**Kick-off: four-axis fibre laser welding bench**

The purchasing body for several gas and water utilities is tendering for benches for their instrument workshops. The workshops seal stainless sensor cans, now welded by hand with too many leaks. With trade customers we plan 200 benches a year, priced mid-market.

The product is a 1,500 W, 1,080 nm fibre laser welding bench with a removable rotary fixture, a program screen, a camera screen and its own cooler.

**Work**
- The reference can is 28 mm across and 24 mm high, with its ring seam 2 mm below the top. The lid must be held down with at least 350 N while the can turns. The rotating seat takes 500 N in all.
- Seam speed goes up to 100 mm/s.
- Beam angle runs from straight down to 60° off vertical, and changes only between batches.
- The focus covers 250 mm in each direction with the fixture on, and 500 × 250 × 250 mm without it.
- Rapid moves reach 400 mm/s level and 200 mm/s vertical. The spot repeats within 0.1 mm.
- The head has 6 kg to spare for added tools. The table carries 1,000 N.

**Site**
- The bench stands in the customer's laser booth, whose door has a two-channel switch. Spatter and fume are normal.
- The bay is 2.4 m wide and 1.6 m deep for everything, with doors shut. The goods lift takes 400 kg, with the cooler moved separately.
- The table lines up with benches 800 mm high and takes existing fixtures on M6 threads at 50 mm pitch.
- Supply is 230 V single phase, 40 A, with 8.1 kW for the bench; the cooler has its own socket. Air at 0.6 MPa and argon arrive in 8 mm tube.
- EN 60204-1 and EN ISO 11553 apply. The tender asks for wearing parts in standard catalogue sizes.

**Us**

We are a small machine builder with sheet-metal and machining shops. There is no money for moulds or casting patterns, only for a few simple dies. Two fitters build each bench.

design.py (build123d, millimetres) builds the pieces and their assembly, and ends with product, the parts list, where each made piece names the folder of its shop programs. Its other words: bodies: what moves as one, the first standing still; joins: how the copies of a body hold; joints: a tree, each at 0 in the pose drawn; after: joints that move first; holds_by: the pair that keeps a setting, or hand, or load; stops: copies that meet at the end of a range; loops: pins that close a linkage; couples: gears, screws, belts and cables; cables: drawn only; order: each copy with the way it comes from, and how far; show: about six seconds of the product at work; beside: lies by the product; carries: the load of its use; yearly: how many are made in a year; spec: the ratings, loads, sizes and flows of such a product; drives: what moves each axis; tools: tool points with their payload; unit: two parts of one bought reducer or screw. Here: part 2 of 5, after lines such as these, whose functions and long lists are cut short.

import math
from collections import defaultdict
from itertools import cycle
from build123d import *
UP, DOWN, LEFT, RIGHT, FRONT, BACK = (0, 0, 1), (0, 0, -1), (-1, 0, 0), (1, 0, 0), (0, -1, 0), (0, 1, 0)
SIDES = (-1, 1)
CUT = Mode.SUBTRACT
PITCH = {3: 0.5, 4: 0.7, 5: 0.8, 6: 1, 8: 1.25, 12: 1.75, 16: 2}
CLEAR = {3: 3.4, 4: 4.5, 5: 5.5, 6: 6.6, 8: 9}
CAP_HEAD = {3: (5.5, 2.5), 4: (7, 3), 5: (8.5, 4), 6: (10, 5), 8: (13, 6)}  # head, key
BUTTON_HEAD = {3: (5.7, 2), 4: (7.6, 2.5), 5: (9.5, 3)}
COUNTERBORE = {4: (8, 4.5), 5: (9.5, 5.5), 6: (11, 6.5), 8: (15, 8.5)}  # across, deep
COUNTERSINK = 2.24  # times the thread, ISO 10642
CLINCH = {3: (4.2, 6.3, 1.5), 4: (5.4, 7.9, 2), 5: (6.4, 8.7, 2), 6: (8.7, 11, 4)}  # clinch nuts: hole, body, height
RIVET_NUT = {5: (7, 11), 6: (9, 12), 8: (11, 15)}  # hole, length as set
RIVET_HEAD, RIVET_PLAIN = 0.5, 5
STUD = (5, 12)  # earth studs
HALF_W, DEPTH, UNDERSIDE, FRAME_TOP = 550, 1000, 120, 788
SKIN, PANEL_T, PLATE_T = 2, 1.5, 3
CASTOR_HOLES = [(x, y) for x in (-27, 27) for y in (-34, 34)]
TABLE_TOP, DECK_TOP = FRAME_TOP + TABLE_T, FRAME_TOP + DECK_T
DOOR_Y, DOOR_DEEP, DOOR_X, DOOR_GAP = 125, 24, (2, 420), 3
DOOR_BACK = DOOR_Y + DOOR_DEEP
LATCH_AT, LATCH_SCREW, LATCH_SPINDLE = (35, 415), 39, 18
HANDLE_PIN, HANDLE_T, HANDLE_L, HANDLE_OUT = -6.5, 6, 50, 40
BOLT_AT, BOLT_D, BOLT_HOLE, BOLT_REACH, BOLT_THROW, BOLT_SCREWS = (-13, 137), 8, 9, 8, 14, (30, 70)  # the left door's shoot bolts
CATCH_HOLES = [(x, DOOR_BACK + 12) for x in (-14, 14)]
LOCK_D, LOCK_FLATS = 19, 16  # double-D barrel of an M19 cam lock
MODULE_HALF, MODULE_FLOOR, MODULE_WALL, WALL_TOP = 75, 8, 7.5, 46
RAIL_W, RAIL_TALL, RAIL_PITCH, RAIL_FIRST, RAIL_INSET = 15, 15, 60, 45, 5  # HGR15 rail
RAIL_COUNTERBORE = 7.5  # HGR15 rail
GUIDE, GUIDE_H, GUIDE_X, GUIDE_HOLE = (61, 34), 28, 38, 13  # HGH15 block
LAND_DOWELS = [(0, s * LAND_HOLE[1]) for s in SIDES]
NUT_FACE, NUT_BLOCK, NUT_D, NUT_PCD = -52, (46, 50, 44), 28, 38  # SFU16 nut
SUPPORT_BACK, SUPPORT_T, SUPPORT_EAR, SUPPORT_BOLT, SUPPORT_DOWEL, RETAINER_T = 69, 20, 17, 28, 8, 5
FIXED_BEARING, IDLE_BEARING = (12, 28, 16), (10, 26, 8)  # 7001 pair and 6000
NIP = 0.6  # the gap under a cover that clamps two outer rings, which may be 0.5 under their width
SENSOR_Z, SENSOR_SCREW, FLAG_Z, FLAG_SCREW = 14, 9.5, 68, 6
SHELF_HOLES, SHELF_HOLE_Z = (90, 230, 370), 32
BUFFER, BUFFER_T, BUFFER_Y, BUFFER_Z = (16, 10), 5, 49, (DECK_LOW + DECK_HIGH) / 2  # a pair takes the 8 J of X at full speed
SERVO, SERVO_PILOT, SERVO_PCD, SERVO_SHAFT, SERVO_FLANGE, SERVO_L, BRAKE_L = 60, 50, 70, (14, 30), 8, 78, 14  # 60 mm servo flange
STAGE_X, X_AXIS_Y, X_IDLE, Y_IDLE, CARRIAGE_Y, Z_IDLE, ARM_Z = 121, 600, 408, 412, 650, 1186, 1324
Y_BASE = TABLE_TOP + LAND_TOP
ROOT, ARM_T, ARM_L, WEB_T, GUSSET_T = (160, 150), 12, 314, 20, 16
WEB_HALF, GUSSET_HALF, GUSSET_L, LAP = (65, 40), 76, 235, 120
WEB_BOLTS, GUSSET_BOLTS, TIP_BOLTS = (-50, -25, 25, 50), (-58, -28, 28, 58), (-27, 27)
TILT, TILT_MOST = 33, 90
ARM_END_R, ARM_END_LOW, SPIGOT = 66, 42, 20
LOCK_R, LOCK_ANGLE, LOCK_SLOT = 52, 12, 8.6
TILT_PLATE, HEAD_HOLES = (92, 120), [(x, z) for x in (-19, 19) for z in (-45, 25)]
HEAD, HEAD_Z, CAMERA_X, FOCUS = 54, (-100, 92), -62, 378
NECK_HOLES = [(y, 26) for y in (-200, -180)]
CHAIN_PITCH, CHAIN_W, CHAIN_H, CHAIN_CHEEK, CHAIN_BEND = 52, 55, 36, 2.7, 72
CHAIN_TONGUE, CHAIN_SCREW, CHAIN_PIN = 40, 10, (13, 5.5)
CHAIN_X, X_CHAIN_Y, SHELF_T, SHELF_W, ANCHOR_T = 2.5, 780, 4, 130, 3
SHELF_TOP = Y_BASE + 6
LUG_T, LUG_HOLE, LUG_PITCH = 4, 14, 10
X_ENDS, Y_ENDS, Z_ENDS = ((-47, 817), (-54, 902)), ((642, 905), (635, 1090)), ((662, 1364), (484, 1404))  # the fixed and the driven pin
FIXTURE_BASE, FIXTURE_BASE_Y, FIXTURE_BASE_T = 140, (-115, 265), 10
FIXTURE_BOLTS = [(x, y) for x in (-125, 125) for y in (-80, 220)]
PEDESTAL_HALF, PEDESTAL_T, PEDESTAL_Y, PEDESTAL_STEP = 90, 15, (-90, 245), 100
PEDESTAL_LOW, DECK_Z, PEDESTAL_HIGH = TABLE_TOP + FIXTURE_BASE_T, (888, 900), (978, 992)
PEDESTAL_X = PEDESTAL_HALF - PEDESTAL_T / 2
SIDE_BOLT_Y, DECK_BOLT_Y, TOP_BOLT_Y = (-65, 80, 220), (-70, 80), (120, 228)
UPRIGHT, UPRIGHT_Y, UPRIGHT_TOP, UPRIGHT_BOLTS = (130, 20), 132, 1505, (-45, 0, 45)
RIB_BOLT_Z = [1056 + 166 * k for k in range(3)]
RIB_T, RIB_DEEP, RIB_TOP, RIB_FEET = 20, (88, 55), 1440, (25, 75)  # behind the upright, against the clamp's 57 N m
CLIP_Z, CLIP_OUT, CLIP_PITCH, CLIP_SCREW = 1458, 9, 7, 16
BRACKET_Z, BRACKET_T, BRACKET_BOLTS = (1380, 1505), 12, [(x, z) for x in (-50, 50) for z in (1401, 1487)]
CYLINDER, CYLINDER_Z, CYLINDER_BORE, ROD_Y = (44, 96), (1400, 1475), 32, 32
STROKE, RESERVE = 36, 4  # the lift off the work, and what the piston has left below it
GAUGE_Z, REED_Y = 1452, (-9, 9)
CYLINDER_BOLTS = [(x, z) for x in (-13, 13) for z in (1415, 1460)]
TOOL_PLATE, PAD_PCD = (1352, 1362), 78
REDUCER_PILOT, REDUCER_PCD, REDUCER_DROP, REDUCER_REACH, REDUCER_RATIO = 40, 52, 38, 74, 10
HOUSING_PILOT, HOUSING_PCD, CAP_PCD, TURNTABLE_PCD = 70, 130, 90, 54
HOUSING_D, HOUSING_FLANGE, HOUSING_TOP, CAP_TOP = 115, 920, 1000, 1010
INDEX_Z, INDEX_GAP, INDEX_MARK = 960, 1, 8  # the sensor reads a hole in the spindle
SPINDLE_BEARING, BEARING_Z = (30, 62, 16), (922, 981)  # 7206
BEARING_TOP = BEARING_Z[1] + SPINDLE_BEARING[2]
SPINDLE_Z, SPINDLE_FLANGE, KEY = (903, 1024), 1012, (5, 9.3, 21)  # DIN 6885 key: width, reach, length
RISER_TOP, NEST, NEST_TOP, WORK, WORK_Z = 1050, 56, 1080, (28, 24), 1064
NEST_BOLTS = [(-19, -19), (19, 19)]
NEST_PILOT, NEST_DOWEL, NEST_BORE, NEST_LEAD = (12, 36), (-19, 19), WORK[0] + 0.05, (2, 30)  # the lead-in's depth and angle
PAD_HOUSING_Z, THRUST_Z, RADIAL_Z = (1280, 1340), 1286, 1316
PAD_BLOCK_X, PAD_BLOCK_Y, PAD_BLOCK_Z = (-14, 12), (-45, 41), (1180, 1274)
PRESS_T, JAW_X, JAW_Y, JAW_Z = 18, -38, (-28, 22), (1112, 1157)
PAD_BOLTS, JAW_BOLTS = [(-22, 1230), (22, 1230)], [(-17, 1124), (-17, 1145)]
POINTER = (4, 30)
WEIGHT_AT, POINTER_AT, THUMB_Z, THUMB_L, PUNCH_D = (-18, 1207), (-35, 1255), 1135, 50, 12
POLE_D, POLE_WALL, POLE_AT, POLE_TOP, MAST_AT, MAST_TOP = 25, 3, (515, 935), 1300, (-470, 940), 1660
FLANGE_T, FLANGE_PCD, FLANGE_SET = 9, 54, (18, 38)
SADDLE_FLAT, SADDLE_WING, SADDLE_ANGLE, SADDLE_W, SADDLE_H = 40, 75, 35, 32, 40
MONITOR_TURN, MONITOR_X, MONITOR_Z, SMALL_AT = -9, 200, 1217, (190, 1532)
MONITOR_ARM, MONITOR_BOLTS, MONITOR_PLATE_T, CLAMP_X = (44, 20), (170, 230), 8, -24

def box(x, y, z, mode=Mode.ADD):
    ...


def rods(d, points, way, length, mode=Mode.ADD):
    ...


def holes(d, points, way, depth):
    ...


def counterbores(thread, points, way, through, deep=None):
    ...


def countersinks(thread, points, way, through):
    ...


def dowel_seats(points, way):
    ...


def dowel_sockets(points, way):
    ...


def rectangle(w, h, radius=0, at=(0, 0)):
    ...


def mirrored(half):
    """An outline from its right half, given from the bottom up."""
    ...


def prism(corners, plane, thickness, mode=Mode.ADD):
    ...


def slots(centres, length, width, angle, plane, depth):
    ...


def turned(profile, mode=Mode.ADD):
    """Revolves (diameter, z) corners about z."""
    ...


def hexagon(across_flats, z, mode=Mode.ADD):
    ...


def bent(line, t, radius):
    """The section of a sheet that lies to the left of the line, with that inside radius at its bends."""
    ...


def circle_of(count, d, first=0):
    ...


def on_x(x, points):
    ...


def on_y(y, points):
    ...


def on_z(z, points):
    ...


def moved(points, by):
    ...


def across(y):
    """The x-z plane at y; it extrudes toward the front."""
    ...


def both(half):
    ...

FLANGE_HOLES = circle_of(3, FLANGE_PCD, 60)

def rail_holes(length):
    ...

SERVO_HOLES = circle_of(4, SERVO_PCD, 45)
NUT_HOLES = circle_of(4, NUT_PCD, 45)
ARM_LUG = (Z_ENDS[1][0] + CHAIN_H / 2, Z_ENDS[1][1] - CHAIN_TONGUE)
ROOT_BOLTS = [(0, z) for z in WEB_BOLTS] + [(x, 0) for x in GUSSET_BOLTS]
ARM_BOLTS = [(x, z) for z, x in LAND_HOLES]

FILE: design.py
def make_arm_root():
    with BuildPart() as root:
        prism(rectangle(*ROOT, 2), across(ARM_T), ARM_T)
        holes(CLEAR[6], on_y(0, ARM_BOLTS), BACK, ARM_T)
        counterbores(6, on_y(ARM_T, ROOT_BOLTS), FRONT, ARM_T)
        dowel_sockets([(x, ARM_T, 0) for _, x in LAND_DOWELS], FRONT)
        holes(4, [(-ROOT[0] / 2, ARM_T / 2, ARM_LUG[1] - ARM_Z + s * LUG_PITCH) for s in SIDES], RIGHT, 12)
    return root.part


def make_arm_web():
    face = -WEB_T / 2
    with BuildPart() as web:
        prism([(0, -WEB_HALF[0]), (0, WEB_HALF[0]), (-ARM_L, WEB_HALF[1]), (-ARM_L, -WEB_HALF[1])], Plane.YZ.offset(face), WEB_T)
        slots([(0, 0)], 2 * LAP + GUSSET_T, GUSSET_T + 0.2, 0, Plane.YZ.offset(face), WEB_T)  # cross lap for the gusset
        holes(6, [(0, 0, z) for z in WEB_BOLTS], FRONT, 16)
        holes(6, [(0, -ARM_L, z) for z in TIP_BOLTS], BACK, 16)
        holes(4, on_x(face, NECK_HOLES), RIGHT, WEB_T)
    return web.part


def make_arm_gusset():
    face = -GUSSET_T / 2
    with BuildPart() as gusset:
        prism(mirrored([(WEB_T / 2 + 6, -GUSSET_L), (GUSSET_HALF, -12), (GUSSET_HALF, 0)]), Plane.XY.offset(face), GUSSET_T)
        slots([(0, -GUSSET_L)], 2 * (GUSSET_L - LAP) + WEB_T, WEB_T + 0.2, 90, Plane.XY.offset(face), GUSSET_T)
        holes(6, [(x, 0, 0) for x in GUSSET_BOLTS], FRONT, 16)
    return gusset.part


def make_arm_end():
    """Both lock screws run in one arc slot, whose ends stop the tilt."""
    swing = TILT_MOST + LOCK_ANGLE - math.degrees((LOCK_SLOT - 8) / 2 / LOCK_R)
    with BuildPart() as end:
        with BuildSketch(across(ARM_T)):
            Circle(ARM_END_R)
            with Locations((0, -ARM_END_LOW)):
                Rectangle(2 * ARM_END_R, ARM_END_R, align=(Align.CENTER, Align.MAX), mode=CUT)
            SlotArc(Edge.make_circle(LOCK_R, start_angle=90 - swing, end_angle=90 + swing), LOCK_SLOT, mode=CUT)
        extrude(amount=ARM_T)
        holes(SPIGOT, [(0, 0, 0)], BACK, ARM_T)
        counterbores(6, [(0, 0, z) for z in TIP_BOLTS], BACK, ARM_T)
    return end.part


LOCK_SCREWS = [circle_of(1, 2 * LOCK_R, 90 - s * LOCK_ANGLE)[0] for s in SIDES]


def make_tilt_plate():
    with BuildPart() as plate:
        prism(rectangle(*TILT_PLATE, 10), across(0), ARM_T)
        rods(SPIGOT - 0.05, [(0, 0, 0)], BACK, 10)
        holes(8, on_y(0, LOCK_SCREWS), FRONT, ARM_T)
        counterbores(6, on_y(0, HEAD_HOLES), FRONT, ARM_T)
    return plate.part


def make_chain_lug():
    with BuildPart() as lug:
        prism(bent([(-70, 0), (0, 0), (0, 22)], LUG_T, LUG_T), Plane.XY.offset(-18), 36)
        holes(CLEAR[4], [(0, LUG_HOLE, s * LUG_PITCH) for s in SIDES], LEFT, LUG_T)
        holes(4, [(-28.5 - LUG_PITCH * k, 0, 0) for k in range(4)], BACK, LUG_T)
    return lug.part


SHELF_X = STAGE_X - MODULE_HALF
SHELF_BOLTS = [(X_ENDS[1][0] + CHAIN_TONGUE, X_CHAIN_Y + s * CHAIN_SCREW) for s in SIDES]
Y_CHAIN_BOLTS = [(CHAIN_X + s * CHAIN_SCREW, Y_ENDS[0][0] + CHAIN_TONGUE) for s in SIDES]


def make_chain_shelf():
    low = SHELF_TOP - SHELF_T - Y_BASE
    with BuildPart() as shelf:
        prism(bent([(-SHELF_W, low), (0, low), (0, WALL_TOP - 4)], SHELF_T, SHELF_T), across(X_CHAIN_Y + 30 - Y_IDLE), 345)
        holes(CLEAR[4], [(0, y, SHELF_HOLE_Z) for y in SHELF_HOLES], LEFT, SHELF_T)
        holes(4, on_z(low, moved(SHELF_BOLTS + Y_CHAIN_BOLTS, (-SHELF_X, -Y_IDLE))), UP, SHELF_T)
    return shelf.part


# Rotary fixture

SIDE_BOLTS = [(s * PEDESTAL_X, y) for s in SIDES for y in SIDE_BOLT_Y]
DECK_BOLTS = [(s * PEDESTAL_X, y) for s in SIDES for y in DECK_BOLT_Y]
TOP_BOLTS = [(s * PEDESTAL_X, y) for s in SIDES for y in TOP_BOLT_Y]
UPRIGHT_FEET = [(x, UPRIGHT_Y + UPRIGHT[1] / 2) for x in UPRIGHT_BOLTS] + [(0, UPRIGHT_Y + UPRIGHT[1] + y) for y in RIB_FEET]
REDUCER_HOLES, HOUSING_HOLES, CAP_HOLES = circle_of(4, REDUCER_PCD, 45), circle_of(4, HOUSING_PCD, 45), circle_of(4, CAP_PCD, 45)
TURNTABLE_HOLES, PAD_HOLES = circle_of(4, TURNTABLE_PCD), circle_of(4, PAD_PCD, 45)
PILOT_LOW = DECK_Z[1] - 3
CLIP_AT = (UPRIGHT[0] / 2, UPRIGHT_Y + UPRIGHT[1] / 2, CLIP_Z)


def make_fixture_base():
    with BuildPart() as base:
        prism(rectangle(2 * FIXTURE_BASE, FIXTURE_BASE_Y[1] - FIXTURE_BASE_Y[0], 3, (0, sum(FIXTURE_BASE_Y) / 2)), Plane.XY, FIXTURE_BASE_T)
        countersinks(6, on_z(FIXTURE_BASE_T, FIXTURE_BOLTS), DOWN, FIXTURE_BASE_T)
        counterbores(5, on_z(0, SIDE_BOLTS), UP, FIXTURE_BASE_T)
    return base.part


def make_pedestal_side():
    front, rear = PEDESTAL_Y
    with BuildPart() as side:
        prism([(front, PEDESTAL_LOW), (rear, PEDESTAL_LOW), (rear, PEDESTAL_HIGH[0]), (PEDESTAL_STEP + 6, PEDESTAL_HIGH[0]),
               (PEDESTAL_STEP + 6, DECK_Z[0], 6), (front, DECK_Z[0])], Plane.YZ.offset(-PEDESTAL_T / 2), PEDESTAL_T)
        holes(5, [(0, y, PEDESTAL_LOW) for y in SIDE_BOLT_Y], UP, 16)
        holes(5, [(0, y, DECK_Z[0]) for y in DECK_BOLT_Y], DOWN, 16)
        holes(5, [(0, y, PEDESTAL_HIGH[0]) for y in TOP_BOLT_Y], DOWN, 16)
    return side.part


def make_pedestal_deck():
    thick = DECK_Z[1] - DECK_Z[0]
    with BuildPart() as deck:
        box(both(PEDESTAL_HALF), (PEDESTAL_Y[0], PEDESTAL_STEP), DECK_Z)
        holes(REDUCER_PILOT, [(0, 0, DECK_Z[0])], UP, thick)
        holes(HOUSING_PILOT, [(0, 0, PILOT_LOW)], UP, thick)
        counterbores(5, on_z(PILOT_LOW, REDUCER_HOLES) + on_z(DECK_Z[1], DECK_BOLTS), DOWN, thick)
        holes(6, on_z(DECK_Z[0], HOUSING_HOLES), UP, thick)
    return deck.part


def make_pedestal_top():
    """Its slots let the clamp be set in line with the spindle."""
    with BuildPart() as top:
        box(both(PEDESTAL_HALF), (PEDESTAL_STEP + 6, PEDESTAL_Y[1]), PEDESTAL_HIGH)
        slots(TOP_BOLTS, CLEAR[5] + 3, CLEAR[5], 90, Plane.XY.offset(PEDESTAL_HIGH[0]), PEDESTAL_HIGH[1] - PEDESTAL_HIGH[0])
        holes(CLEAR[8], on_z(PEDESTAL_HIGH[0], UPRIGHT_FEET), UP, PEDESTAL_HIGH[1] - PEDESTAL_HIGH[0])
    return top.part


def make_upright():
    with BuildPart() as upright:
        box(both(UPRIGHT[0] / 2), (0, UPRIGHT[1]), (PEDESTAL_HIGH[1], UPRIGHT_TOP))
        holes(8, [(x, UPRIGHT[1] / 2, PEDESTAL_HIGH[1]) for x in UPRIGHT_BOLTS], UP, 22)
        counterbores(6, [(0, 0, z) for z in RIB_BOLT_Z], BACK, UPRIGHT[1])
        holes(4, [(UPRIGHT[0] / 2, UPRIGHT[1] / 2, CLIP_Z - CLIP_SCREW)], LEFT, 12)
        holes(6, on_y(0, BRACKET_BOLTS), BACK, UPRIGHT[1])
    return upright.part


def make_upright_rib():
    low = PEDESTAL_HIGH[1]
    with BuildPart() as rib:
        prism([(0, low), (RIB_DEEP[0], low), (RIB_DEEP[1], RIB_TOP, 20), (0, RIB_TOP)], Plane.YZ.offset(-RIB_T / 2), RIB_T)
        holes(8, [(0, y, low) for y in RIB_FEET], UP, 22)
        holes(6, [(0, 0, z) for z in RIB_BOLT_Z], BACK, 16)
    return rib.part


def make_bracket_plate():
    with BuildPart() as plate:
        box(both(UPRIGHT[0] / 2), (-BRACKET_T, 0), BRACKET_Z)
        slots(BRACKET_BOLTS, 20, CLEAR[6], 90, across(0), BRACKET_T)
        counterbores(6, on_y(0, CYLINDER_BOLTS), FRONT, BRACKET_T)
    return plate.part


BRACKET_L = UPRIGHT_Y - BRACKET_T - CYLINDER[1] / 2


def make_bracket_block():
    with BuildPart() as block:
        box(both(20), (0, BRACKET_L), CYLINDER_Z)
        holes(CLEAR[6], on_y(0, CYLINDER_BOLTS), BACK, BRACKET_L)
    return block.part


SEAT_D = SPINDLE_BEARING[1]
SPINDLE_HOUSING = [(54, PILOT_LOW + 0.2), (HOUSING_PILOT - 1.04, PILOT_LOW + 0.2), (HOUSING_PILOT - 0.04, PILOT_LOW + 0.7), (HOUSING_PILOT - 0.04, DECK_Z[1]), (146, DECK_Z[1]),
                   (146, HOUSING_FLANGE - 1), (144, HOUSING_FLANGE), (HOUSING_D, HOUSING_FLANGE), (HOUSING_D, HOUSING_TOP),
                   (SEAT_D + 1, HOUSING_TOP), (SEAT_D, HOUSING_TOP - 0.5), (SEAT_D, BEARING_Z[0]), (54, BEARING_Z[0])]


def make_spindle_housing():
    with BuildPart() as housing:
        turned(SPINDLE_HOUSING)
        holes(CLEAR[6], on_z(HOUSING_FLANGE, HOUSING_HOLES), DOWN, HOUSING_FLANGE - DECK_Z[1])
        holes(8, [(0, 0, INDEX_Z)], BACK, HOUSING_D)
        holes(5, on_z(HOUSING_TOP, CAP_HOLES), DOWN, 16)
    return housing.part


SPACER_L = BEARING_Z[1] - BEARING_Z[0] - SPINDLE_BEARING[2]
BEARING_SPACER = [(54, 0), (SEAT_D - 1.2, 0), (SEAT_D - 0.2, 0.5), (SEAT_D - 0.2, SPACER_L - 0.5), (SEAT_D - 1.2, SPACER_L), (54, SPACER_L)]


def make_bearing_spacer():
    with BuildPart() as spacer:
        turned(BEARING_SPACER)
        holes(12, [(0, 0, INDEX_Z - BEARING_Z[1] + SPACER_L)], BACK, SEAT_D)
    return spacer.part


SEAL = (40, 52, 7)  # DIN 3760 lip seal
CAP_LOW = HOUSING_TOP + NIP
SEAL_CAP = [(48, BEARING_TOP), (SEAT_D - 1.05, BEARING_TOP), (SEAT_D - 0.05, BEARING_TOP + 0.5), (SEAT_D - 0.05, CAP_LOW), (HOUSING_D, CAP_LOW), (HOUSING_D, CAP_TOP - 0.5),
            (HOUSING_D - 1, CAP_TOP), (SEAL[1] + 1, CAP_TOP), (SEAL[1], CAP_TOP - 0.5), (SEAL[1], CAP_TOP - SEAL[2]), (48, CAP_TOP - SEAL[2])]


def make_seal_cap():
    with BuildPart() as cap:
        turned(SEAL_CAP)
        counterbores(5, on_z(CAP_TOP, CAP_HOLES), DOWN, CAP_TOP - HOUSING_TOP)
    return cap.part


JOURNAL, SPINDLE_PILOT = SPINDLE_BEARING[0], HOUSING_PILOT - 0.04
WAIST_D, SPINDLE_BORE, HUB_TOP = JOURNAL - 1, 20, SPINDLE_Z[0] + 25  # the bore lets the keyway's broach pass through
# The thread runs out under the lower bearing, so that the locknut sets the preload; the upper bearing slides freely over the waist.
SPINDLE_RELIEF = [(JOURNAL - less, BEARING_Z[0] + z) for less, z in ((0, -2.2), (2.4, 0), (2.4, 1), (0, 2.2))]
SPINDLE_WAIST = [(JOURNAL, BEARING_Z[1] - SPACER_L), (WAIST_D, BEARING_Z[1] - SPACER_L + 2), (WAIST_D, BEARING_Z[1] - 2), (JOURNAL, BEARING_Z[1])]
SPINDLE = [(SERVO_SHAFT[0] + 2, SPINDLE_Z[0]), (JOURNAL - 2, SPINDLE_Z[0]), (JOURNAL, SPINDLE_Z[0] + 1), *SPINDLE_RELIEF, *SPINDLE_WAIST, (JOURNAL, BEARING_TOP),
           (SEAL[0] - 1, BEARING_TOP), (SEAL[0], BEARING_TOP + 1), (SEAL[0], SPINDLE_FLANGE), (SPINDLE_PILOT, SPINDLE_FLANGE), (SPINDLE_PILOT, SPINDLE_Z[1] - 0.5),
           (SPINDLE_PILOT - 1, SPINDLE_Z[1]), (SPINDLE_BORE, SPINDLE_Z[1]), (SPINDLE_BORE, HUB_TOP), (SERVO_SHAFT[0], HUB_TOP), (SERVO_SHAFT[0], SPINDLE_Z[0] + 1)]
SPINDLE_THREAD = (JOURNAL, 1.5, SPINDLE_Z[0], BEARING_Z[0])


def make_spindle():
    with BuildPart() as spindle:
        turned(SPINDLE)
        box((0, KEY[1]), both(KEY[0] / 2), (SPINDLE_Z[0], HUB_TOP), CUT)
        holes(5, on_z(SPINDLE_FLANGE, TURNTABLE_HOLES), UP, SPINDLE_Z[1] - SPINDLE_FLANGE)
        holes(INDEX_MARK, [(0, 0, INDEX_Z)], BACK, JOURNAL)
    return spindle.part


PILOT_PRESS, PILOT_SLIP = NEST_PILOT[0] - 0.02, NEST_PILOT[0] + 0.02
SKIRT_LOW, DISC_TOP = 1006, 1036
TURNTABLE = [(118, SKIRT_LOW), (137, SKIRT_LOW), (137, DISC_TOP - 1), (135, DISC_TOP), (72, DISC_TOP), (72, RISER_TOP - 0.5), (71, RISER_TOP), (PILOT_PRESS, RISER_TOP), (PILOT_PRESS, SPINDLE_Z[1]),
             (HOUSING_PILOT, SPINDLE_Z[1]), (HOUSING_PILOT, SPINDLE_FLANGE + 0.5), (HOUSING_PILOT + 1, SPINDLE_FLANGE), (118, SPINDLE_FLANGE)]
TURNTABLE_SEAT = DISC_TOP - 2


def make_turntable():
    with BuildPart() as table:
        turned(TURNTABLE)
        counterbores(5, on_z(RISER_TOP, TURNTABLE_HOLES), DOWN, RISER_TOP - SPINDLE_Z[1], RISER_TOP - TURNTABLE_SEAT)
        holes(5, on_z(RISER_TOP, NEST_BOLTS), DOWN, 15)
        dowel_seats([(*NEST_DOWEL, RISER_TOP)], DOWN)
    return table.part


NEST_SEAT = RISER_TOP + 10


def make_nest():
    """The turntable's pilot centres it, and a dowel clocks it."""
    deep, angle = NEST_LEAD
    with BuildPart() as nest:
        prism(rectangle(NEST, NEST, 2), Plane.XY.offset(RISER_TOP), NEST_TOP - RISER_TOP)
        turned([(0, RISER_TOP), (PILOT_SLIP, RISER_TOP), (PILOT_SLIP, WORK_Z), (NEST_BORE, WORK_Z), (NEST_BORE, NEST_TOP - deep),
                (NEST_BORE + 2 * deep * math.tan(math.radians(angle)), NEST_TOP), (0, NEST_TOP)], CUT)
        dowel_sockets([(*NEST_DOWEL, RISER_TOP)], UP)
        counterbores(5, on_z(NEST_TOP, NEST_BOLTS), DOWN, NEST_TOP - RISER_TOP, NEST_TOP - NEST_SEAT)
        holes(4, [(19, -NEST / 2, z) for z in (RISER_TOP + 9, NEST_TOP - 9)], BACK, 12)
    return nest.part


THRUST, RADIAL = (17, 30, 9), (17, 35, 10)  # 51103 and 6003
PAD_HOUSING = [(THRUST[1] + 1, PAD_HOUSING_Z[0]), (67, PAD_HOUSING_Z[0]), (68, PAD_HOUSING_Z[0] + 0.5), (68, PAD_HOUSING_Z[1]), (90, PAD_HOUSING_Z[1]), (90, TOOL_PLATE[0]),
               (RADIAL[1] + 1, TOOL_PLATE[0]), (RADIAL[1], TOOL_PLATE[0] - 0.5), (RADIAL[1], RADIAL_Z), (25, RADIAL_Z), (25, THRUST_Z + THRUST[2]),
               (THRUST[1] + 0.3, THRUST_Z + THRUST[2]), (THRUST[1] + 0.3, PAD_HOUSING_Z[0] + 0.35)]


def make_pad_housing():
    with BuildPart() as housing:
        turned(PAD_HOUSING)
        holes(CLEAR[4], on_z(PAD_HOUSING_Z[1], PAD_HOLES), UP, TOOL_PLATE[0] - PAD_HOUSING_Z[1])
    return housing.part


STUD_LOW, SHAFT_TOP = PAD_BLOCK_Z[1] - 20, RADIAL_Z + RADIAL[2] + 12
PAD_COLLAR, PAD_FLATS = 26, (22, 7)  # spanner flats hold the shaft while its locknut and the pad block go on
PAD_RELIEF = [(RADIAL[0] - less, RADIAL_Z + RADIAL[2] + z) for less, z in ((0, -1.5), (1.6, -0.7), (1.6, 0), (0, 1.5))]
PAD_SHAFT = [(0, STUD_LOW), (9.6, STUD_LOW), (12, STUD_LOW + 1.2), (12, PAD_BLOCK_Z[1]), (PAD_COLLAR, PAD_BLOCK_Z[1]), (PAD_COLLAR, THRUST_Z), (RADIAL[0], THRUST_Z),
             *PAD_RELIEF, (RADIAL[0], SHAFT_TOP - 0.8), (RADIAL[0] - 1.6, SHAFT_TOP), (0, SHAFT_TOP)]
PAD_THREADS = [(12, PITCH[12], STUD_LOW, PAD_BLOCK_Z[1] - 4), (RADIAL[0], 1, SHAFT_TOP, RADIAL_Z + RADIAL[2])]


def make_pad_shaft():
    with BuildPart() as shaft:
        turned(PAD_SHAFT)
        for s in SIDES:
            box((s * PAD_FLATS[0] / 2, s * PAD_COLLAR), both(PAD_COLLAR), (PAD_BLOCK_Z[1], PAD_BLOCK_Z[1] + PAD_FLATS[1]), CUT)
    return shaft.part


def make_pad_block():
    left, right = PAD_BLOCK_X
    with BuildPart() as block:
        box(PAD_BLOCK_X, PAD_BLOCK_Y, PAD_BLOCK_Z)
        holes(12, [(0, 0, PAD_BLOCK_Z[1])], DOWN, 28)
        holes(13, [(0, 0, PAD_BLOCK_Z[1])], DOWN, 4)
        holes(5, on_x(left, PAD_BOLTS), RIGHT, right - left)
        holes(6, on_x(left, [WEIGHT_AT]), RIGHT, right - left)
        holes(POINTER[0] - 0.02, on_x(left, [POINTER_AT]), RIGHT, 10)
    return block.part


def make_press_plate():
    rear, top, step = PAD_BLOCK_Y[1], PAD_BLOCK_Z[1], PAD_BLOCK_Z[0]
    with BuildPart() as plate:
        prism([(JAW_Y[0], JAW_Z[0]), (rear, JAW_Z[0]), (rear, top), (-50, top), (-50, step), (JAW_Y[0], step, 6)], Plane.YZ, PRESS_T)
        counterbores(5, on_x(PRESS_T, PAD_BOLTS + JAW_BOLTS), LEFT, PRESS_T)
    return plate.part


def make_press_jaw():
    with BuildPart() as jaw:
        box((JAW_X, PAD_BLOCK_X[1]), JAW_Y, JAW_Z)
        holes(PUNCH_D, [(0, 0, JAW_Z[0])], UP, JAW_Z[1] - JAW_Z[0])
        holes(5, on_x(PAD_BLOCK_X[1], JAW_BOLTS), LEFT, 17)
        holes(6, [(JAW_X, 0, THUMB_Z)], RIGHT, -JAW_X)
    return jaw.part


PUNCH_LOW, PUNCH_SLOT = WORK_Z + WORK[1], (12, 14)
PUNCH = [(0, PUNCH_LOW), (24, PUNCH_LOW), (24, JAW_Z[0]), (PUNCH_D - 0.04, JAW_Z[0]), (PUNCH_D - 0.04, JAW_Z[0] + 32), (PUNCH_D - 2.04, JAW_Z[0] + 33), (0, JAW_Z[0] + 33)]


def make_press_fork():
    with BuildPart() as fork:
        turned(PUNCH)
        with Locations(Rot(0, 0, -45)):
            box(both(PUNCH_SLOT[0] / 2), both(15), (PUNCH_LOW, PUNCH_LOW + PUNCH_SLOT[1]), CUT)
    return fork.part


WEIGHT_T = 20
COUNTERWEIGHT = [(CLEAR[6], 0), (52, 0), (52, 10), (34, WEIGHT_T), (COUNTERBORE[6][0], WEIGHT_T), (COUNTERBORE[6][0], WEIGHT_T - COUNTERBORE[6][1]), (CLEAR[6], WEIGHT_T - COUNTERBORE[6][1])]


def make_counterweight():
    with BuildPart() as weight:
        turned(COUNTERWEIGHT)
    return weight.part


# Poles

POLE_LOW = DECK_TOP
POLE_FLANGE = [(POLE_D + 0.2, 0), (68, 0), (68, FLANGE_T - 0.5), (67, FLANGE_T), (40, FLANGE_T), (40, 48), (36, 50), (POLE_D + 1.2, 50), (POLE_D + 0.2, 49.5)]


def make_pole_flange():
    with BuildPart() as flange:
        turned(POLE_FLANGE)
        holes(CLEAR[6], on_z(0, FLANGE_HOLES), UP, FLANGE_T)
        holes(6, [(0, 0, z) for z in FLANGE_SET], BACK, 20)
    return flange.part


def pole(top):
    turned([(POLE_D - 2 * POLE_WALL, 0), (POLE_D, 0), (POLE_D, top - POLE_LOW), (POLE_D - 2 * POLE_WALL, top - POLE_LOW)])
    holes(CLEAR[6], [(0, 0, FLANGE_SET[0])], BACK, POLE_D)  # the lower set screw keys it


def make_monitor_pole():
    with BuildPart() as part:
        pole(POLE_TOP)
    return part.part


def make_fibre_mast():
    with BuildPart() as part:
        pole(MAST_TOP)
    return part.part


WING = (SADDLE_FLAT + SADDLE_WING * math.cos(math.radians(SADDLE_ANGLE)), -SADDLE_WING * math.sin(math.radians(SADDLE_ANGLE)))
SADDLE_LINE = [(-WING[0], WING[1]), (-SADDLE_FLAT, 0), (SADDLE_FLAT, 0), WING]


def make_saddle_floor():
    with BuildPart() as floor:
        prism(bent(SADDLE_LINE, SKIN, SKIN), across(SADDLE_W / 2), SADDLE_W)
    return floor.part


def make_saddle_cheek():
    with BuildPart() as cheek:
        prism([c[:2] for c in bent(SADDLE_LINE, SADDLE_H, 0)], across(SKIN / 2), SKIN)
    return cheek.part


def make_monitor_arm():
    half, thick = MONITOR_ARM[0] / 2, MONITOR_ARM[1]
    with BuildPart() as arm:
        prism(rectangle(290, 2 * half, 3, (110, 0)), Plane.XY.offset(-thick / 2), thick)
        holes(POLE_D, [(0, 0, -thick / 2)], UP, thick)
        box((-40, 0), both(2), both(thick / 2), CUT)
        holes(CLEAR[6], [(CLAMP_X, half, 0)], FRONT, half)
        holes(6, [(CLAMP_X, 0, 0)], FRONT, half)
        holes(CLEAR[6], [(x, half, 0) for x in MONITOR_BOLTS], FRONT, 2 * half)
    return arm.part


VESA_100, VESA_75 = rectangle(100, 100), rectangle(75, 75)
VESA_SCREWS = moved(VESA_100, (MONITOR_X, MONITOR_Z)) + moved(VESA_75, SMALL_AT)


def make_monitor_plate():
    low, high = MONITOR_Z - 62, SMALL_AT[1] + 50
    with BuildPart() as plate:
        prism(rectangle(130, high - low, 5, (MONITOR_X + 2, (low + high) / 2)), across(0), MONITOR_PLATE_T)
        holes(CLEAR[4], on_y(0, VESA_SCREWS), FRONT, MONITOR_PLATE_T)
        holes(6, [(x, 0, MONITOR_Z) for x in MONITOR_BOLTS], FRONT, MONITOR_PLATE_T)
    return plate.part


# Standard parts

def make_cap_screw(d, length):
    head, key = CAP_HEAD[d]
    with BuildPart() as screw:
        turned([(0, -length), (0.8 * d, -length), (d, 0.1 * d - length), (d, 0), (head, 0), (head, 0.9 * d), (0.9 * head, d), (0, d)])
        hexagon(key, (0.45 * d, d), CUT)
    return screw.part


def make_button_screw(d, length):
    head, key = BUTTON_HEAD[d]
    with BuildPart() as screw:
        turned([(0, -length), (0.8 * d, -length), (d, 0.1 * d - length), (d, 0), (head, 0), (head, 0.08 * d), (0.85 * head, 0.3 * d), (0.45 * head, 0.55 * d), (0, 0.55 * d)])
        hexagon(key, (0.2 * d, 0.55 * d), CUT)
    return screw.part


def make_countersunk_screw(d, length):
    head = COUNTERSINK * d
    with BuildPart() as screw:
        turned([(0, -length), (0.8 * d, -length), (d, 0.1 * d - length), (d, (d - head) / 2), (head, 0), (0, 0)])
        hexagon(CAP_HEAD[d][1] - 1, (-0.4 * d, 0), CUT)
    return screw.part


def make_set_screw(d, length):
    with BuildPart() as screw:
        turned([(0, -length), (0.7 * d, -length), (d, 0.15 * d - length), (d, 0), (0, 0)])
        hexagon(d / 2, (-d / 2, 0), CUT)
    return screw.part


def make_ring(bore, outside, width):
    with BuildPart() as ring:
        turned([(bore, 0), (outside, 0), (outside, width), (bore, width)])
    return ring.part


def make_nut(d, across_flats, height):
    with BuildPart() as nut:
        hexagon(across_flats, (0, height))
        holes(d, [(0, 0, 0)], UP, height)
    return nut.part


def make_clinch_nut(d):
    hole, body, height = CLINCH[d]
    with BuildPart() as nut:
        turned([(d, -0.9), (hole, -0.9), (hole, 0), (body, 0), (body, height), (d, height)])
    return nut.part


def make_rivet_nut(d):  # without the bulge that it throws up behind the wall
    hole, length = RIVET_NUT[d]
    with BuildPart() as nut:
        turned([(d, -length), (hole, -length), (hole, -RIVET_HEAD), (hole + 2 * RIVET_HEAD, 0), (d + 0.4, 0), (d + 0.4, -RIVET_PLAIN), (d, -RIVET_PLAIN)])
    return nut.part


def make_earth_stud():
    d, length = STUD
    with BuildPart() as stud:
        turned([(0, 0), (d, 0), (d, length - 0.6), (d - 1.2, length), (0, length)])
    return stud.part

RING_T, RING_END = 1, (20, 0, 3)


def make_ring_terminal():
    """Its barrel looks along x."""
    with BuildPart() as terminal:
        rods(10, [(0, 0, 0)], UP, RING_T)
        box((0, 12), both(2), (0, RING_T))
        rods(5.6, [RING_END], LEFT, 10)
        holes(5.3, [(0, 0, 0)], UP, RING_T)
    return terminal.part


def make_locknut(d, outside, height):
    with BuildPart() as nut:
        turned([(d, 0), (0.85 * outside, 0), (outside, 0.3 * height), (outside, height), (d, height)])
        with PolarLocations(outside / 2, 4):
            box(both(1.5), both(2), (0, height), CUT)
    return nut.part


def ring_split(bore, outside):
    return bore + 0.32 * (outside - bore)


def make_inner_ring(bore, outside, width):
    return make_ring(bore, ring_split(bore, outside), width)


def make_outer_ring(bore, outside, width):
    split, shield = ring_split(bore, outside) + 0.1, outside - 0.25 * (outside - bore)
    with BuildPart() as ring:
        turned([(split, 0.3), (shield, 0.3), (shield, 0), (outside, 0), (outside, width), (shield, width), (shield, width - 0.3), (split, width - 0.3)])
    return ring.part


def make_dowel(d, length):
    with BuildPart() as dowel:
        turned([(0, 0), (d - 0.6, 0), (d, 0.5), (d, length - 0.5), (d - 0.6, length), (0, length)])
    return dowel.part


def make_thumb_screw():
    with BuildPart() as screw:
        turned([(0, -THUMB_L), (5, -THUMB_L), (6, 0.5 - THUMB_L), (6, 0), (12, 0), (12, 4), (19, 4), (20, 5), (20, 11), (19, 12), (0, 12)])
    return screw.part


def make_buffer():
    with BuildPart() as buffer:
        turned([(0, 0), (BUFFER[0], 0), (BUFFER[0] - 2, -BUFFER[1]), (0, -BUFFER[1])])
    return buffer.part


# Bought for the modules

RAIL_SECTION = mirrored([(7.5, 0), (7.5, 5), (6, 6.5), (6, 9), (7.5, 10.5), (7.5, 14), (6.5, 15)])


def make_guide_rail(length):
    with BuildPart() as rail:
        prism(RAIL_SECTION, Plane.YZ.offset(RAIL_INSET), length - 2 * RAIL_INSET)
        holes(CLEAR[4], [(x, 0, 0) for x in rail_holes(length)], UP, 15)
        holes(RAIL_COUNTERBORE, [(x, 0, 15) for x in rail_holes(length)], DOWN, 5.3)
    return rail.part


GUIDE_TAPS = rectangle(2 * GUIDE_HOLE, 2 * GUIDE_HOLE)


def make_guide_block():
    length, width = GUIDE
    with BuildPart() as block:
        box(both(20), both(width / 2), (4.3, GUIDE_H))
        box(both(length / 2), both(width / 2 - 0.5), (4.3, GUIDE_H - 1))
        prism([(1.003 * y, 1.001 * z) for y, z in RAIL_SECTION], Plane.YZ.offset(-length / 2), length, CUT)
        holes(4, on_z(GUIDE_H, GUIDE_TAPS), DOWN, 6)
    return block.part


def screw_marks(length):
    """Along a ball screw: its shoulder, the locknut's face, the end of its thread, and the drive end."""
    shoulder = length - SUPPORT_BACK + SUPPORT_T + NIP - FIXED_BEARING[2]
    return shoulder, shoulder + FIXED_BEARING[2], shoulder + FIXED_BEARING[2] + 10, length - 23


def make_ball_screw(length):
    shoulder, nut, thread_end, end = screw_marks(length)
    idle = -IDLE_BEARING[2]
    relief = [(12, nut - 1.5), (10.5, nut - 1.5), (10.5, nut), (12, nut)]  # the journal ends inside the bearing
    with BuildPart() as screw:
        turned([(0, idle), (9, idle), (10, idle + 0.5), (10, 0), (14, 0), (14, 3), (16, 4), (16, shoulder), (12, shoulder), *relief, (12, thread_end), (10, thread_end), (10, end - 0.5), (9, end), (0, end)])
    return screw.part


def make_ball_nut(length):
    end = length - 10
    with BuildPart() as nut:
        turned([(16.1, -10), (48, -10), (48, 0), (NUT_D - 0.02, 0), (NUT_D - 0.02, end - 0.5), (NUT_D - 1, end), (16.1, end)])
        for s in SIDES:
            box(both(24), (s * 20, s * 25), (-10, 0), CUT)
        holes(CLEAR[5], on_z(0, NUT_HOLES), DOWN, 10)
    return nut.part


def make_coupling():
    with BuildPart() as coupling:
        turned([(10, 0), (30, 0), (30, 12), (26, 12), (26, 23), (30, 23), (30, 35), (SERVO_SHAFT[0], 35), (SERVO_SHAFT[0], 16), (10, 16)])
        for z in ((0, 11), (24, 35)):
            box(both(0.5), (0, 15), z, CUT)
    return coupling.part


def servo_shell(size, z):
    """A square shell whose corners are relieved for the flange screws."""
    half, inset = size / 2, 19
    prism(mirrored([(inset, -half), (inset, -inset, 5), (half, -inset), (half, inset), (inset, inset, 5), (inset, half)]), Plane.XY.offset(z[0]), z[1] - z[0])


def make_servo_stator():
    with BuildPart() as stator:
        prism(rectangle(SERVO, SERVO, 4), Plane.XY.offset(-SERVO_FLANGE), SERVO_FLANGE)
        servo_shell(SERVO, (-SERVO_L, -SERVO_FLANGE))
        rods(SERVO_PILOT - 0.02, [(0, 0, 0)], UP, 3)
        box((SERVO / 2, SERVO / 2 + 10), both(10), (-70, -50))
        holes(34, [(0, 0, -68)], UP, 58)
        holes(SERVO_SHAFT[0] + 0.1, [(0, 0, -SERVO_L)], UP, SERVO_L + 3)
        holes(CLEAR[5], on_z(0, SERVO_HOLES), DOWN, SERVO_FLANGE)
    return stator.part


def make_servo_rotor():
    d, length = SERVO_SHAFT
    with BuildPart() as rotor:
        turned([(0, 1 - SERVO_L), (d, 1 - SERVO_L), (d, -67.9), (33, -67.9), (33, -10.1), (d, -10.1), (d, length - 0.5), (d - 1, length), (0, length)])
    return rotor.part


def make_servo_brake():
    with BuildPart() as brake:
        servo_shell(SERVO, (-BRAKE_L, 0))
    return brake.part


def make_servo_encoder():
    with BuildPart() as encoder:
        turned([(0, 0), (57, 0), (57, -31), (49, -36), (0, -36)])
        holes(12, on_z(0, SERVO_HOLES), DOWN, 36)
        box((26, SERVO / 2 + 8), both(8), (-24, -8))
    return encoder.part


def make_slot_sensor():
    """On the wall z = 0, y up."""
    with BuildPart() as sensor:
        box(both(13), both(5), (0, 3))
        box(both(5), (-6, 22), (0, 13))
        box(both(5), (12, 22), (3.2, 8.3), CUT)
        holes(CLEAR[3], [(s * SENSOR_SCREW, 0, 0) for s in SIDES], UP, 3)
    return sensor.part


def chain_link(outer, high, eye):
    """Two cheeks along x from pin to pin, and two bars; the stops that let it bend only one way lie inside its joints."""
    with BuildSketch(mode=Mode.PRIVATE) as cheek:
        with Locations((CHAIN_PITCH / 2, 0)):
            SlotCenterToCenter(CHAIN_PITCH, high)
        with Locations((0, 0), (CHAIN_PITCH, 0)):
            Circle(eye / 2, mode=CUT)
    for y in (outer, CHAIN_CHEEK - outer):
        extrude(across(y) * cheek.sketch, CHAIN_CHEEK, dir=FRONT)
    with Locations(*[(CHAIN_PITCH / 2, 0, s * (CHAIN_H / 2 - 3)) for s in SIDES]):
        Box(16, 2 * (outer - CHAIN_CHEEK), 3)


def make_inner_link():
    with BuildPart() as link:
        chain_link(CHAIN_W / 2 - CHAIN_CHEEK - 0.1, CHAIN_H - 2, CHAIN_PIN[0] + 0.1)
    return link.part


def make_outer_link():
    with BuildPart() as link:
        chain_link(CHAIN_W / 2, CHAIN_H - 1, CHAIN_PIN[0])
    return link.part


def chain_end(rise, thick):
    """A foot on z = 0 with its screws on x = 0, and two cheeks that take the last pin."""
    box((20 - CHAIN_TONGUE, 10), both(CHAIN_W / 2), (0, thick))
    for y in (CHAIN_CHEEK - CHAIN_W / 2, CHAIN_W / 2):
        prism([(-CHAIN_TONGUE - 12, 0), (0, 0), (10 - CHAIN_TONGUE, rise + 12, 6), (-CHAIN_TONGUE - 12, rise + 12, 10)], across(y), CHAIN_CHEEK)
    holes(CHAIN_PIN[0], [(-CHAIN_TONGUE, CHAIN_W / 2, rise)], FRONT, CHAIN_W)


ANCHOR_HOLES = on_z(ANCHOR_T, [(0, s * CHAIN_SCREW) for s in SIDES])


def make_chain_anchor():
    with BuildPart() as anchor:
        chain_end(CHAIN_H / 2 + ANCHOR_T, ANCHOR_T)
        countersinks(4, ANCHOR_HOLES, DOWN, ANCHOR_T)
    return anchor.part


def make_chain_bracket():
    with BuildPart() as bracket:
        chain_end(CHAIN_H / 2, 4)
        holes(CLEAR[4], [(0, s * CHAIN_SCREW, 0) for s in SIDES], UP, 4)
    return bracket.part


# The welding head: the beam runs down its z axis

BEAM_D, LENS_Z, HEAD_BACK = 30, (140, -45, -78), HEAD / 2
WATER_PORTS = [(42, -40), (42, 70), (18, 238), (18, 268)]


def make_head_body():
    half = HEAD / 2
    with BuildPart() as body:
        prism(rectangle(HEAD, HEAD, 2), Plane.XY.offset(HEAD_Z[0]), HEAD_Z[1] - HEAD_Z[0])
        prism([(-half, 45), (-94, 45), (-94, 38), (-half, -36)], across(21), 44)  # the camera's mirror housing
        box((-half - 6, half - 4), (-half - 2, 20), (HEAD_Z[0] + 3, -72))  # the cover glass drawer
        holes(BEAM_D, [(0, 0, HEAD_Z[0])], UP, HEAD_Z[1] - HEAD_Z[0])
        holes(20, [(0, 0, 20)], LEFT, -CAMERA_X)
        holes(19, [(CAMERA_X, 0, 45)], DOWN, 30)
        holes(4, on_y(-23, [(-86, 38), (-40, 38), (-38, -10)]), BACK, 2)
        holes(6, on_y(HEAD_BACK, HEAD_HOLES), FRONT, 13)
    return body.part


def make_head_manifold():
    with BuildPart() as manifold:
        box((HEAD / 2, HEAD / 2 + 4), (-HEAD / 2 + 1, HEAD / 2 - 1), (HEAD_Z[0] + 2, HEAD_Z[1] - 2))
        rods(13, on_y(0, WATER_PORTS[:2]), LEFT, WATER_PORTS[0][0] - HEAD / 2)
    return manifold.part


def make_drawer_knob():
    with BuildPart() as knob:
        turned([(0, 0), (9, 0), (9, 4), (18, 4), (18, 11), (15, 13), (0, 13)])
    return knob.part


def make_collimator():
    with BuildPart() as barrel:
        turned([(BEAM_D, HEAD_Z[1]), (46, HEAD_Z[1]), (46, 146), (40, 150), (40, 198), (44, 198), (44, 210), (30, 214), (30, 228), (16, 228), (16, 190), (BEAM_D, 170)])
    return barrel.part


def make_fibre_plug():  # QBH; its spring sleeve bends with the fibre and isn't drawn
    with BuildPart() as plug:
        turned([(0, 195), (15.9, 195), (15.9, 228), (20, 228), (20, 284), (22, 286), (22, 302), (13, 306), (0, 306)])
        rods(9, on_y(0, WATER_PORTS[2:]), LEFT, WATER_PORTS[2][0])
    return plug.part


def make_lens():
    with BuildPart() as lens:
        turned([(0, -2.5), (18, -2), (BEAM_D, -1), (BEAM_D, 1), (18, 2), (0, 2.5)])
    return lens.part


def make_splitter():
    with BuildPart() as splitter:
        prism([(-15, 34), (15, 4), (15, 6), (-15, 36)], across(15), 30)
        rods(BEAM_D, [(0, 0, 0)], UP, 40, Mode.INTERSECT)
    return splitter.part


def make_camera_lens():  # C-mount
    with BuildPart() as lens:
        turned([(0, 45), (42, 45), (42, 52), (34, 52), (34, 72), (36, 72), (36, 94), (28, 96), (28, 110), (0, 110)])
    return lens.part


def make_camera():
    with BuildPart() as camera:
        prism(rectangle(48, 44, 4), Plane.XY.offset(110), 47)
        for x in (-10, 0, 10):
            box((x - 0.5, x + 0.5), (-22, -21), (110, 157), CUT)
    return camera.part


def make_camera_plug():
    with BuildPart() as plug:
        turned([(0, 157), (10, 157), (10, 162), (14, 162), (14, 178), (8, 180), (8, 192), (0, 192)])
    return plug.part


def make_air_knife():
    with BuildPart() as knife:
        box((-20, 22), both(22), (-160, HEAD_Z[0]))
        box((-15, 22), both(17), (-150, HEAD_Z[0] - 12), CUT)
        box((0, 22), both(22), (-144, HEAD_Z[0] - 18), CUT)
        box((-24, 26), both(24), (-164, -158))
        holes(BEAM_D, [(0, 0, HEAD_Z[0])], DOWN, 64)
        rods(10, [(20, 0, -155)], (1, 0, 1), 34)
        rods(13, [(42, 0, -133)], (1, 0, 1), 20)
    return knife.part


NECK_X = WEB_T / 2 + 8
NECK_LINE = [(NECK_X, 36), (8, 80), (26, 111), (83, 121), (155, 100), (199, 61), (214, 10), (203, -49), (158, -106), (51, -175)]
NECK_Y, NOZZLE_WAY = sum(y for y, _ in NECK_HOLES) / 2, (-0.88, 0, -0.47)


def make_gooseneck():
    with BuildPart() as neck:
        with BuildLine() as line:
            Spline(*on_y(NECK_Y, NECK_LINE), tangents=[UP, NOZZLE_WAY])
        with BuildSketch(Plane(line.line @ 0, z_dir=UP)):
            Circle(4.5)
        sweep()
        box((WEB_T / 2, WEB_T / 2 + 16), (NECK_Y - 16, NECK_Y + 16), (18, NECK_LINE[0][1]))
        holes(CLEAR[4], on_x(WEB_T / 2, NECK_HOLES), RIGHT, 16)
    return neck.part


def make_gas_nozzle():
    with BuildPart() as nozzle:
        turned([(0, 0), (14, 0), (14, 5), (27, 6), (27, 16), (24, 17), (24, 46), (17, 58), (0, 58)])
    return nozzle.part


def make_nozzle_tip():
    with BuildPart() as tip:
        turned([(6, 58), (17, 58), (14, 76), (6, 76)])
    return tip.part


# Bought for the fixture

def make_reducer_case():
    """Its output face is z = 0, and its motor flange looks along y."""
    axis, flange = -REDUCER_DROP, REDUCER_REACH
    with BuildPart() as case:
        prism(rectangle(62, 62, 5), Plane.XY.offset(-72), 72)
        rods(REDUCER_PILOT - 0.02, [(0, 0, 0)], UP, 3)
        rods(44, [(0, -31, axis)], FRONT, 8)
        rods(22, [(0, -39, axis)], FRONT, 4)
        rods(8, on_y(-31, rectangle(44, 50, at=(0, axis))), FRONT, 5)
        rods(54, [(0, 31, axis)], BACK, flange - 31)
        prism(rectangle(SERVO, SERVO, 4, (0, axis)), across(flange), 12)
        holes(SERVO_PILOT, [(0, flange, axis)], FRONT, 4)
        holes(24.1, [(0, 0, axis)], BACK, flange)
        holes(SERVO_SHAFT[0] + 0.1, [(0, 0, -62)], UP, 65)
        holes(31, [(0, 0, -22)], UP, 12)
        holes(5, on_z(0, REDUCER_HOLES), DOWN, 12)
        holes(5, on_y(flange, moved(SERVO_HOLES, (0, axis))), FRONT, 12)
    return case.part


def make_reducer_output():
    d, tip = SERVO_SHAFT[0] - 0.02, SPINDLE_Z[0] + KEY[2] - 1 - DECK_Z[0]
    with BuildPart() as shaft:
        turned([(0, -60), (d, -60), (d, -21.9), (30, -21.9), (30, -10.1), (d, -10.1), (d, tip - 0.5), (d - 1, tip), (0, tip)])
        box((0, KEY[1] - 0.3), both(KEY[0] / 2 - 0.01), (tip - 19, tip - 1))
    return shaft.part


def make_reducer_input():
    end = REDUCER_REACH - 5
    with BuildPart() as sleeve:
        turned([(0, 8), (24, 8), (24, end), (SERVO_SHAFT[0], end), (SERVO_SHAFT[0], end - 27), (0, end - 27)])
        box(both(0.5), (0, 12), (end - 16, end), CUT)
    return sleeve.part


INDEX_L = 60


def make_index_sensor():
    with BuildPart() as sensor:
        rods(8, [(0, 0, 0)], UP, INDEX_L)
    return sensor.part


PISTON_LOW, PORT_Z = CYLINDER_Z[0] + 12, (CYLINDER_Z[0] + 14, CYLINDER_Z[1] - 10)

REED_Z = (PISTON_LOW + 5, PISTON_LOW + 5 + STROKE)


def make_cylinder_body():
    low, high = CYLINDER_Z
    with BuildPart() as body:
        prism(rectangle(*CYLINDER, 3), Plane.XY.offset(low), high - low)
        holes(CYLINDER_BORE, [(0, 0, PISTON_LOW - RESERVE)], UP, STROKE + RESERVE + 10)
        holes(14.1, [(0, 0, low)], UP, 12)
        holes(12.1, [(0, s * ROD_Y, low) for s in SIDES], UP, high - low)
        holes(6, on_y(CYLINDER[1] / 2, CYLINDER_BOLTS), FRONT, 16)
        with Locations(*[(s * CYLINDER[0] / 2, y, (low + high) / 2) for s in SIDES for y in REED_Y]):
            Box(6, 4, high - low, mode=CUT)  # slots for reed switches
        holes(9, [(0, -CYLINDER[1] / 2, PORT_Z[0])], BACK, 2)  # a plugged spare port
    return body.part


def make_cylinder_slide():
    top = TOOL_PLATE[1]
    with BuildPart() as slide:
        turned([(0, TOOL_PLATE[0]), (88, TOOL_PLATE[0]), (88, top - 1), (86, top), (14, top), (14, PISTON_LOW), (CYLINDER_BORE - 0.1, PISTON_LOW), (CYLINDER_BORE - 0.1, PISTON_LOW + 10), (0, PISTON_LOW + 10)])
        rods(12, [(0, s * ROD_Y, top) for s in SIDES], UP, 95)
        holes(4, on_z(TOOL_PLATE[0], PAD_HOLES), UP, top - TOOL_PLATE[0])
    return slide.part


def make_flow_control():
    with BuildPart() as valve:
        turned([(0, 0), (14, 0), (14, 18), (9, 18), (9, 24), (11, 24), (11, 29), (0, 29)])
        rods(11, [(0, 0, 10)], BACK, 24)
    return valve.part


def make_gauge():
    with BuildPart() as gauge:
        turned([(0, 0), (10, 0), (10, 8), (30, 10), (30, 30), (34, 30), (34, 36), (28, 36), (28, 33), (0, 33)])
    return gauge.part


def make_reed_switch():
    with BuildPart() as switch:
        box((0, 4), both(2), both(11))
    return switch.part


def make_tube_clip():
    """On the wall x = 0; the tubes run along y."""
    with BuildPart() as clip:
        prism(rectangle(CLIP_OUT + 5, 18, 2, ((CLIP_OUT + 5) / 2, 0)), across(6), 12)
        box((0, 3), both(6), (-CLIP_SCREW - 6, 0))
        holes(6.2, [(CLIP_OUT, 6, s * CLIP_PITCH / 2) for s in SIDES], FRONT, 12)
        holes(CLEAR[4], [(0, 0, -CLIP_SCREW)], RIGHT, 3)
    return clip.part


def make_workpiece():
    d, high = WORK
    with BuildPart() as can:
        turned([(0, 0), (d, 0), (d, high - 2), (d - 4, high), (0, high)])
    return can.part


# Bought for the cabinet

def make_foot_pad():
    with BuildPart() as pad:
        turned([(0, 0), (100, 0), (100, 8), (90, 12), (86, 17), (72, 20), (68, 25), (44, 28), (40, 34), (0, 34)])
    return pad.part


STEM_TOP, FOOT_NUT, FOOT_LOCK = UNDERSIDE + 15, 14.8, 8


def make_foot_stem():
    with BuildPart() as stem:
        rods(16, [(0, 0, 34)], UP, STEM_TOP - 34)
        hexagon(24, (34, 48))
    return stem.part


CASTOR_AXLE = (0, 22, -66)


def make_castor_fork():
    with BuildPart() as fork:
        prism(rectangle(72, 86, 8), Plane.XY.offset(-3), 3)
        rods(52, [(0, 0, -3)], DOWN, 16)
        for x in (-19, 16):
            prism([(-18, -19), (18, -19), (CASTOR_AXLE[1] + 14, CASTOR_AXLE[2] - 10, 8), (CASTOR_AXLE[1] - 14, CASTOR_AXLE[2] - 10, 8)], Plane.YZ.offset(x), 3)
        rods(10, moved([CASTOR_AXLE], (-22, 0, 0)), RIGHT, 44)
        holes(CLEAR[6], on_z(0, CASTOR_HOLES), DOWN, 3)
    return fork.part


def make_castor_wheel():
    with BuildPart() as wheel:
        turned([(10.1, -15), (26, -15), (30, -11), (52, -11), (56, -14), (68, -14), (75, -8), (75, 8), (68, 14), (56, 14), (52, 11), (30, 11), (26, 15), (10.1, 15)])
    return wheel.part


PIVOT_SHOULDER, PIVOT_THREAD, PIVOT_SPACER = 10, 11, 5


def make_pivot_screw():
    with BuildPart() as screw:
        turned([(0, -PIVOT_THREAD), (6, -PIVOT_THREAD), (6, 0), (8, 0), (8, PIVOT_SHOULDER), (13, PIVOT_SHOULDER), (13, PIVOT_SHOULDER + 5.5), (0, PIVOT_SHOULDER + 5.5)])
        hexagon(4, (PIVOT_SHOULDER + 2, PIVOT_SHOULDER + 5.5), CUT)
    return screw.part


def make_door_catch():
    with BuildPart() as catch:
        box(both(22), (DOOR_BACK, DOOR_BACK + 20), (0, 14))
        box(both(22), (DOOR_BACK, DOOR_BACK + 7), (0, 24))
        holes(CLEAR[4], on_z(0, CATCH_HOLES), UP, 14)
    return catch.part


BOLT_WALL, BOLT_KNOB = -BOLT_AT[0] - DOOR_X[0] - PANEL_T, 43
BOLT_TAPS = [(BOLT_WALL, 0, z) for z in BOLT_SCREWS]


def make_bolt_case():
    """The door's edge is z = 0, and the pin draws back along z."""
    with BuildPart() as case:
        box((-6, BOLT_WALL), both(7), (BOLT_SCREWS[0] - 10, BOLT_SCREWS[1] + 10))
        holes(BOLT_D + 0.1, [(0, 0, 0)], UP, BOLT_SCREWS[1] + 8)
        box((-6, 0), both(2.6), (BOLT_KNOB - 2.5, BOLT_KNOB + BOLT_THROW + 2.5), CUT)
        holes(4, BOLT_TAPS, LEFT, 5)
    return case.part


def make_bolt_pin():
    tip = -DOOR_GAP - BOLT_REACH
    with BuildPart() as pin:
        turned([(0, tip), (BOLT_D - 3, tip), (BOLT_D, tip + 3), (BOLT_D, 60), (0, 60)])
        box((-8, 0), both(2.5), (BOLT_KNOB - 2.5, BOLT_KNOB + 2.5))
        rods(11, [(-8, 0, BOLT_KNOB)], LEFT, 14)
    return pin.part


LATCH_DEEP, CAM_T, CAM_SQUARE = DOOR_DEEP + 1, 2.5, 7


def square_drive(z, mode=Mode.ADD):
    """The square by which a spindle turns its cam."""
    box(*[both(CAM_SQUARE / 2 + 0.05 * (mode == CUT))] * 2, z, mode)


def make_latch_body():
    """On the door's face z = 0; the door lies above it."""
    with BuildPart() as body:
        prism(rectangle(27, 94, 3), Plane.XY.offset(-5.5), 5.5)
        prism(rectangle(22, 60, 2), Plane.XY, 22)
        prism(rectangle(17, HANDLE_L + 10, 6, (0, LATCH_SPINDLE + 4 - HANDLE_L / 2)), Plane.XY.offset(-5.5), 3, CUT)
        holes(24, [(0, LATCH_SPINDLE, -5.5)], UP, 3)
        holes(12.1, [(0, LATCH_SPINDLE, -5.5)], UP, 28)
        prism(moved([(-2, -2), (9.5, -2), (9.5, 9.5), (-2, 9.5)], (0, LATCH_SPINDLE)), Plane.XY.offset(8), 6, CUT)  # room for the quarter turn
        holes(4, [(0, s * LATCH_SCREW, 0) for s in SIDES], DOWN, 5)
    return body.part


def make_latch_spindle():
    collar = HANDLE_PIN + HANDLE_T / 2
    with BuildPart() as spindle:
        turned([(0, collar), (17, collar), (17, -2.6), (12, -2.6), (12, LATCH_DEEP), (0, LATCH_DEEP)])
        box(both(3), both(2.5), (HANDLE_PIN - 2.5, collar))
        rods(3, [(-7.5, 0, HANDLE_PIN)], RIGHT, 15)
        box((0, 9), both(2), (8.1, 13.9))
        square_drive((LATCH_DEEP, LATCH_DEEP + CAM_T - 0.3))
        holes(5, [(0, 0, LATCH_DEEP - 9)], UP, 12)
    return spindle.part


def make_latch_handle():
    """The key frees it, and it springs out about x until its heel meets the spindle's collar."""
    half, out = HANDLE_T / 2, math.radians(HANDLE_OUT)
    heel, lock = half * math.tan(out / 2), 9 - HANDLE_L
    with BuildPart() as handle:
        prism([(-HANDLE_L, -half), (heel + HANDLE_T / math.tan(out), -half), (heel, half, half), (-HANDLE_L, half)], Plane.YZ.offset(-7.5), 15)
        fillet(handle.edges().filter_by(Axis.Z).group_by(Axis.Y)[0], 5)
        box(both(3.1), (-4.5, 10), both(half), CUT)
        holes(3.1, [(-7.5, 0, 0)], RIGHT, 15)
        rods(12, [(0, lock, -half)], DOWN, 1)
        box(both(0.8), (lock - 4, lock + 4), (-half - 1, 0), CUT)
    return handle.part


def make_latch_tongue():
    with BuildPart() as tongue:
        prism(rectangle(62, 18, 6, (22, 0)), Plane.XY, CAM_T)
        square_drive((0, CAM_T), CUT)
    return tongue.part


LOCK_L = 18


def make_lock_barrel():
    with BuildPart() as barrel:
        turned([(0, -LOCK_L), (LOCK_D, -LOCK_L), (LOCK_D, 0), (28, 0), (28, 2), (24, 5), (16, 5), (16, 3), (0, 3)])
        for s in SIDES:
            box((s * LOCK_FLATS / 2, s * LOCK_D), both(LOCK_D), (-LOCK_L, 0), CUT)
        box(both(1), both(5), (-2, 3), CUT)
        square_drive((0.3 - LOCK_L - CAM_T, -LOCK_L))
        holes(5, [(0, 0, 9 - LOCK_L)], DOWN, 12)
    return barrel.part
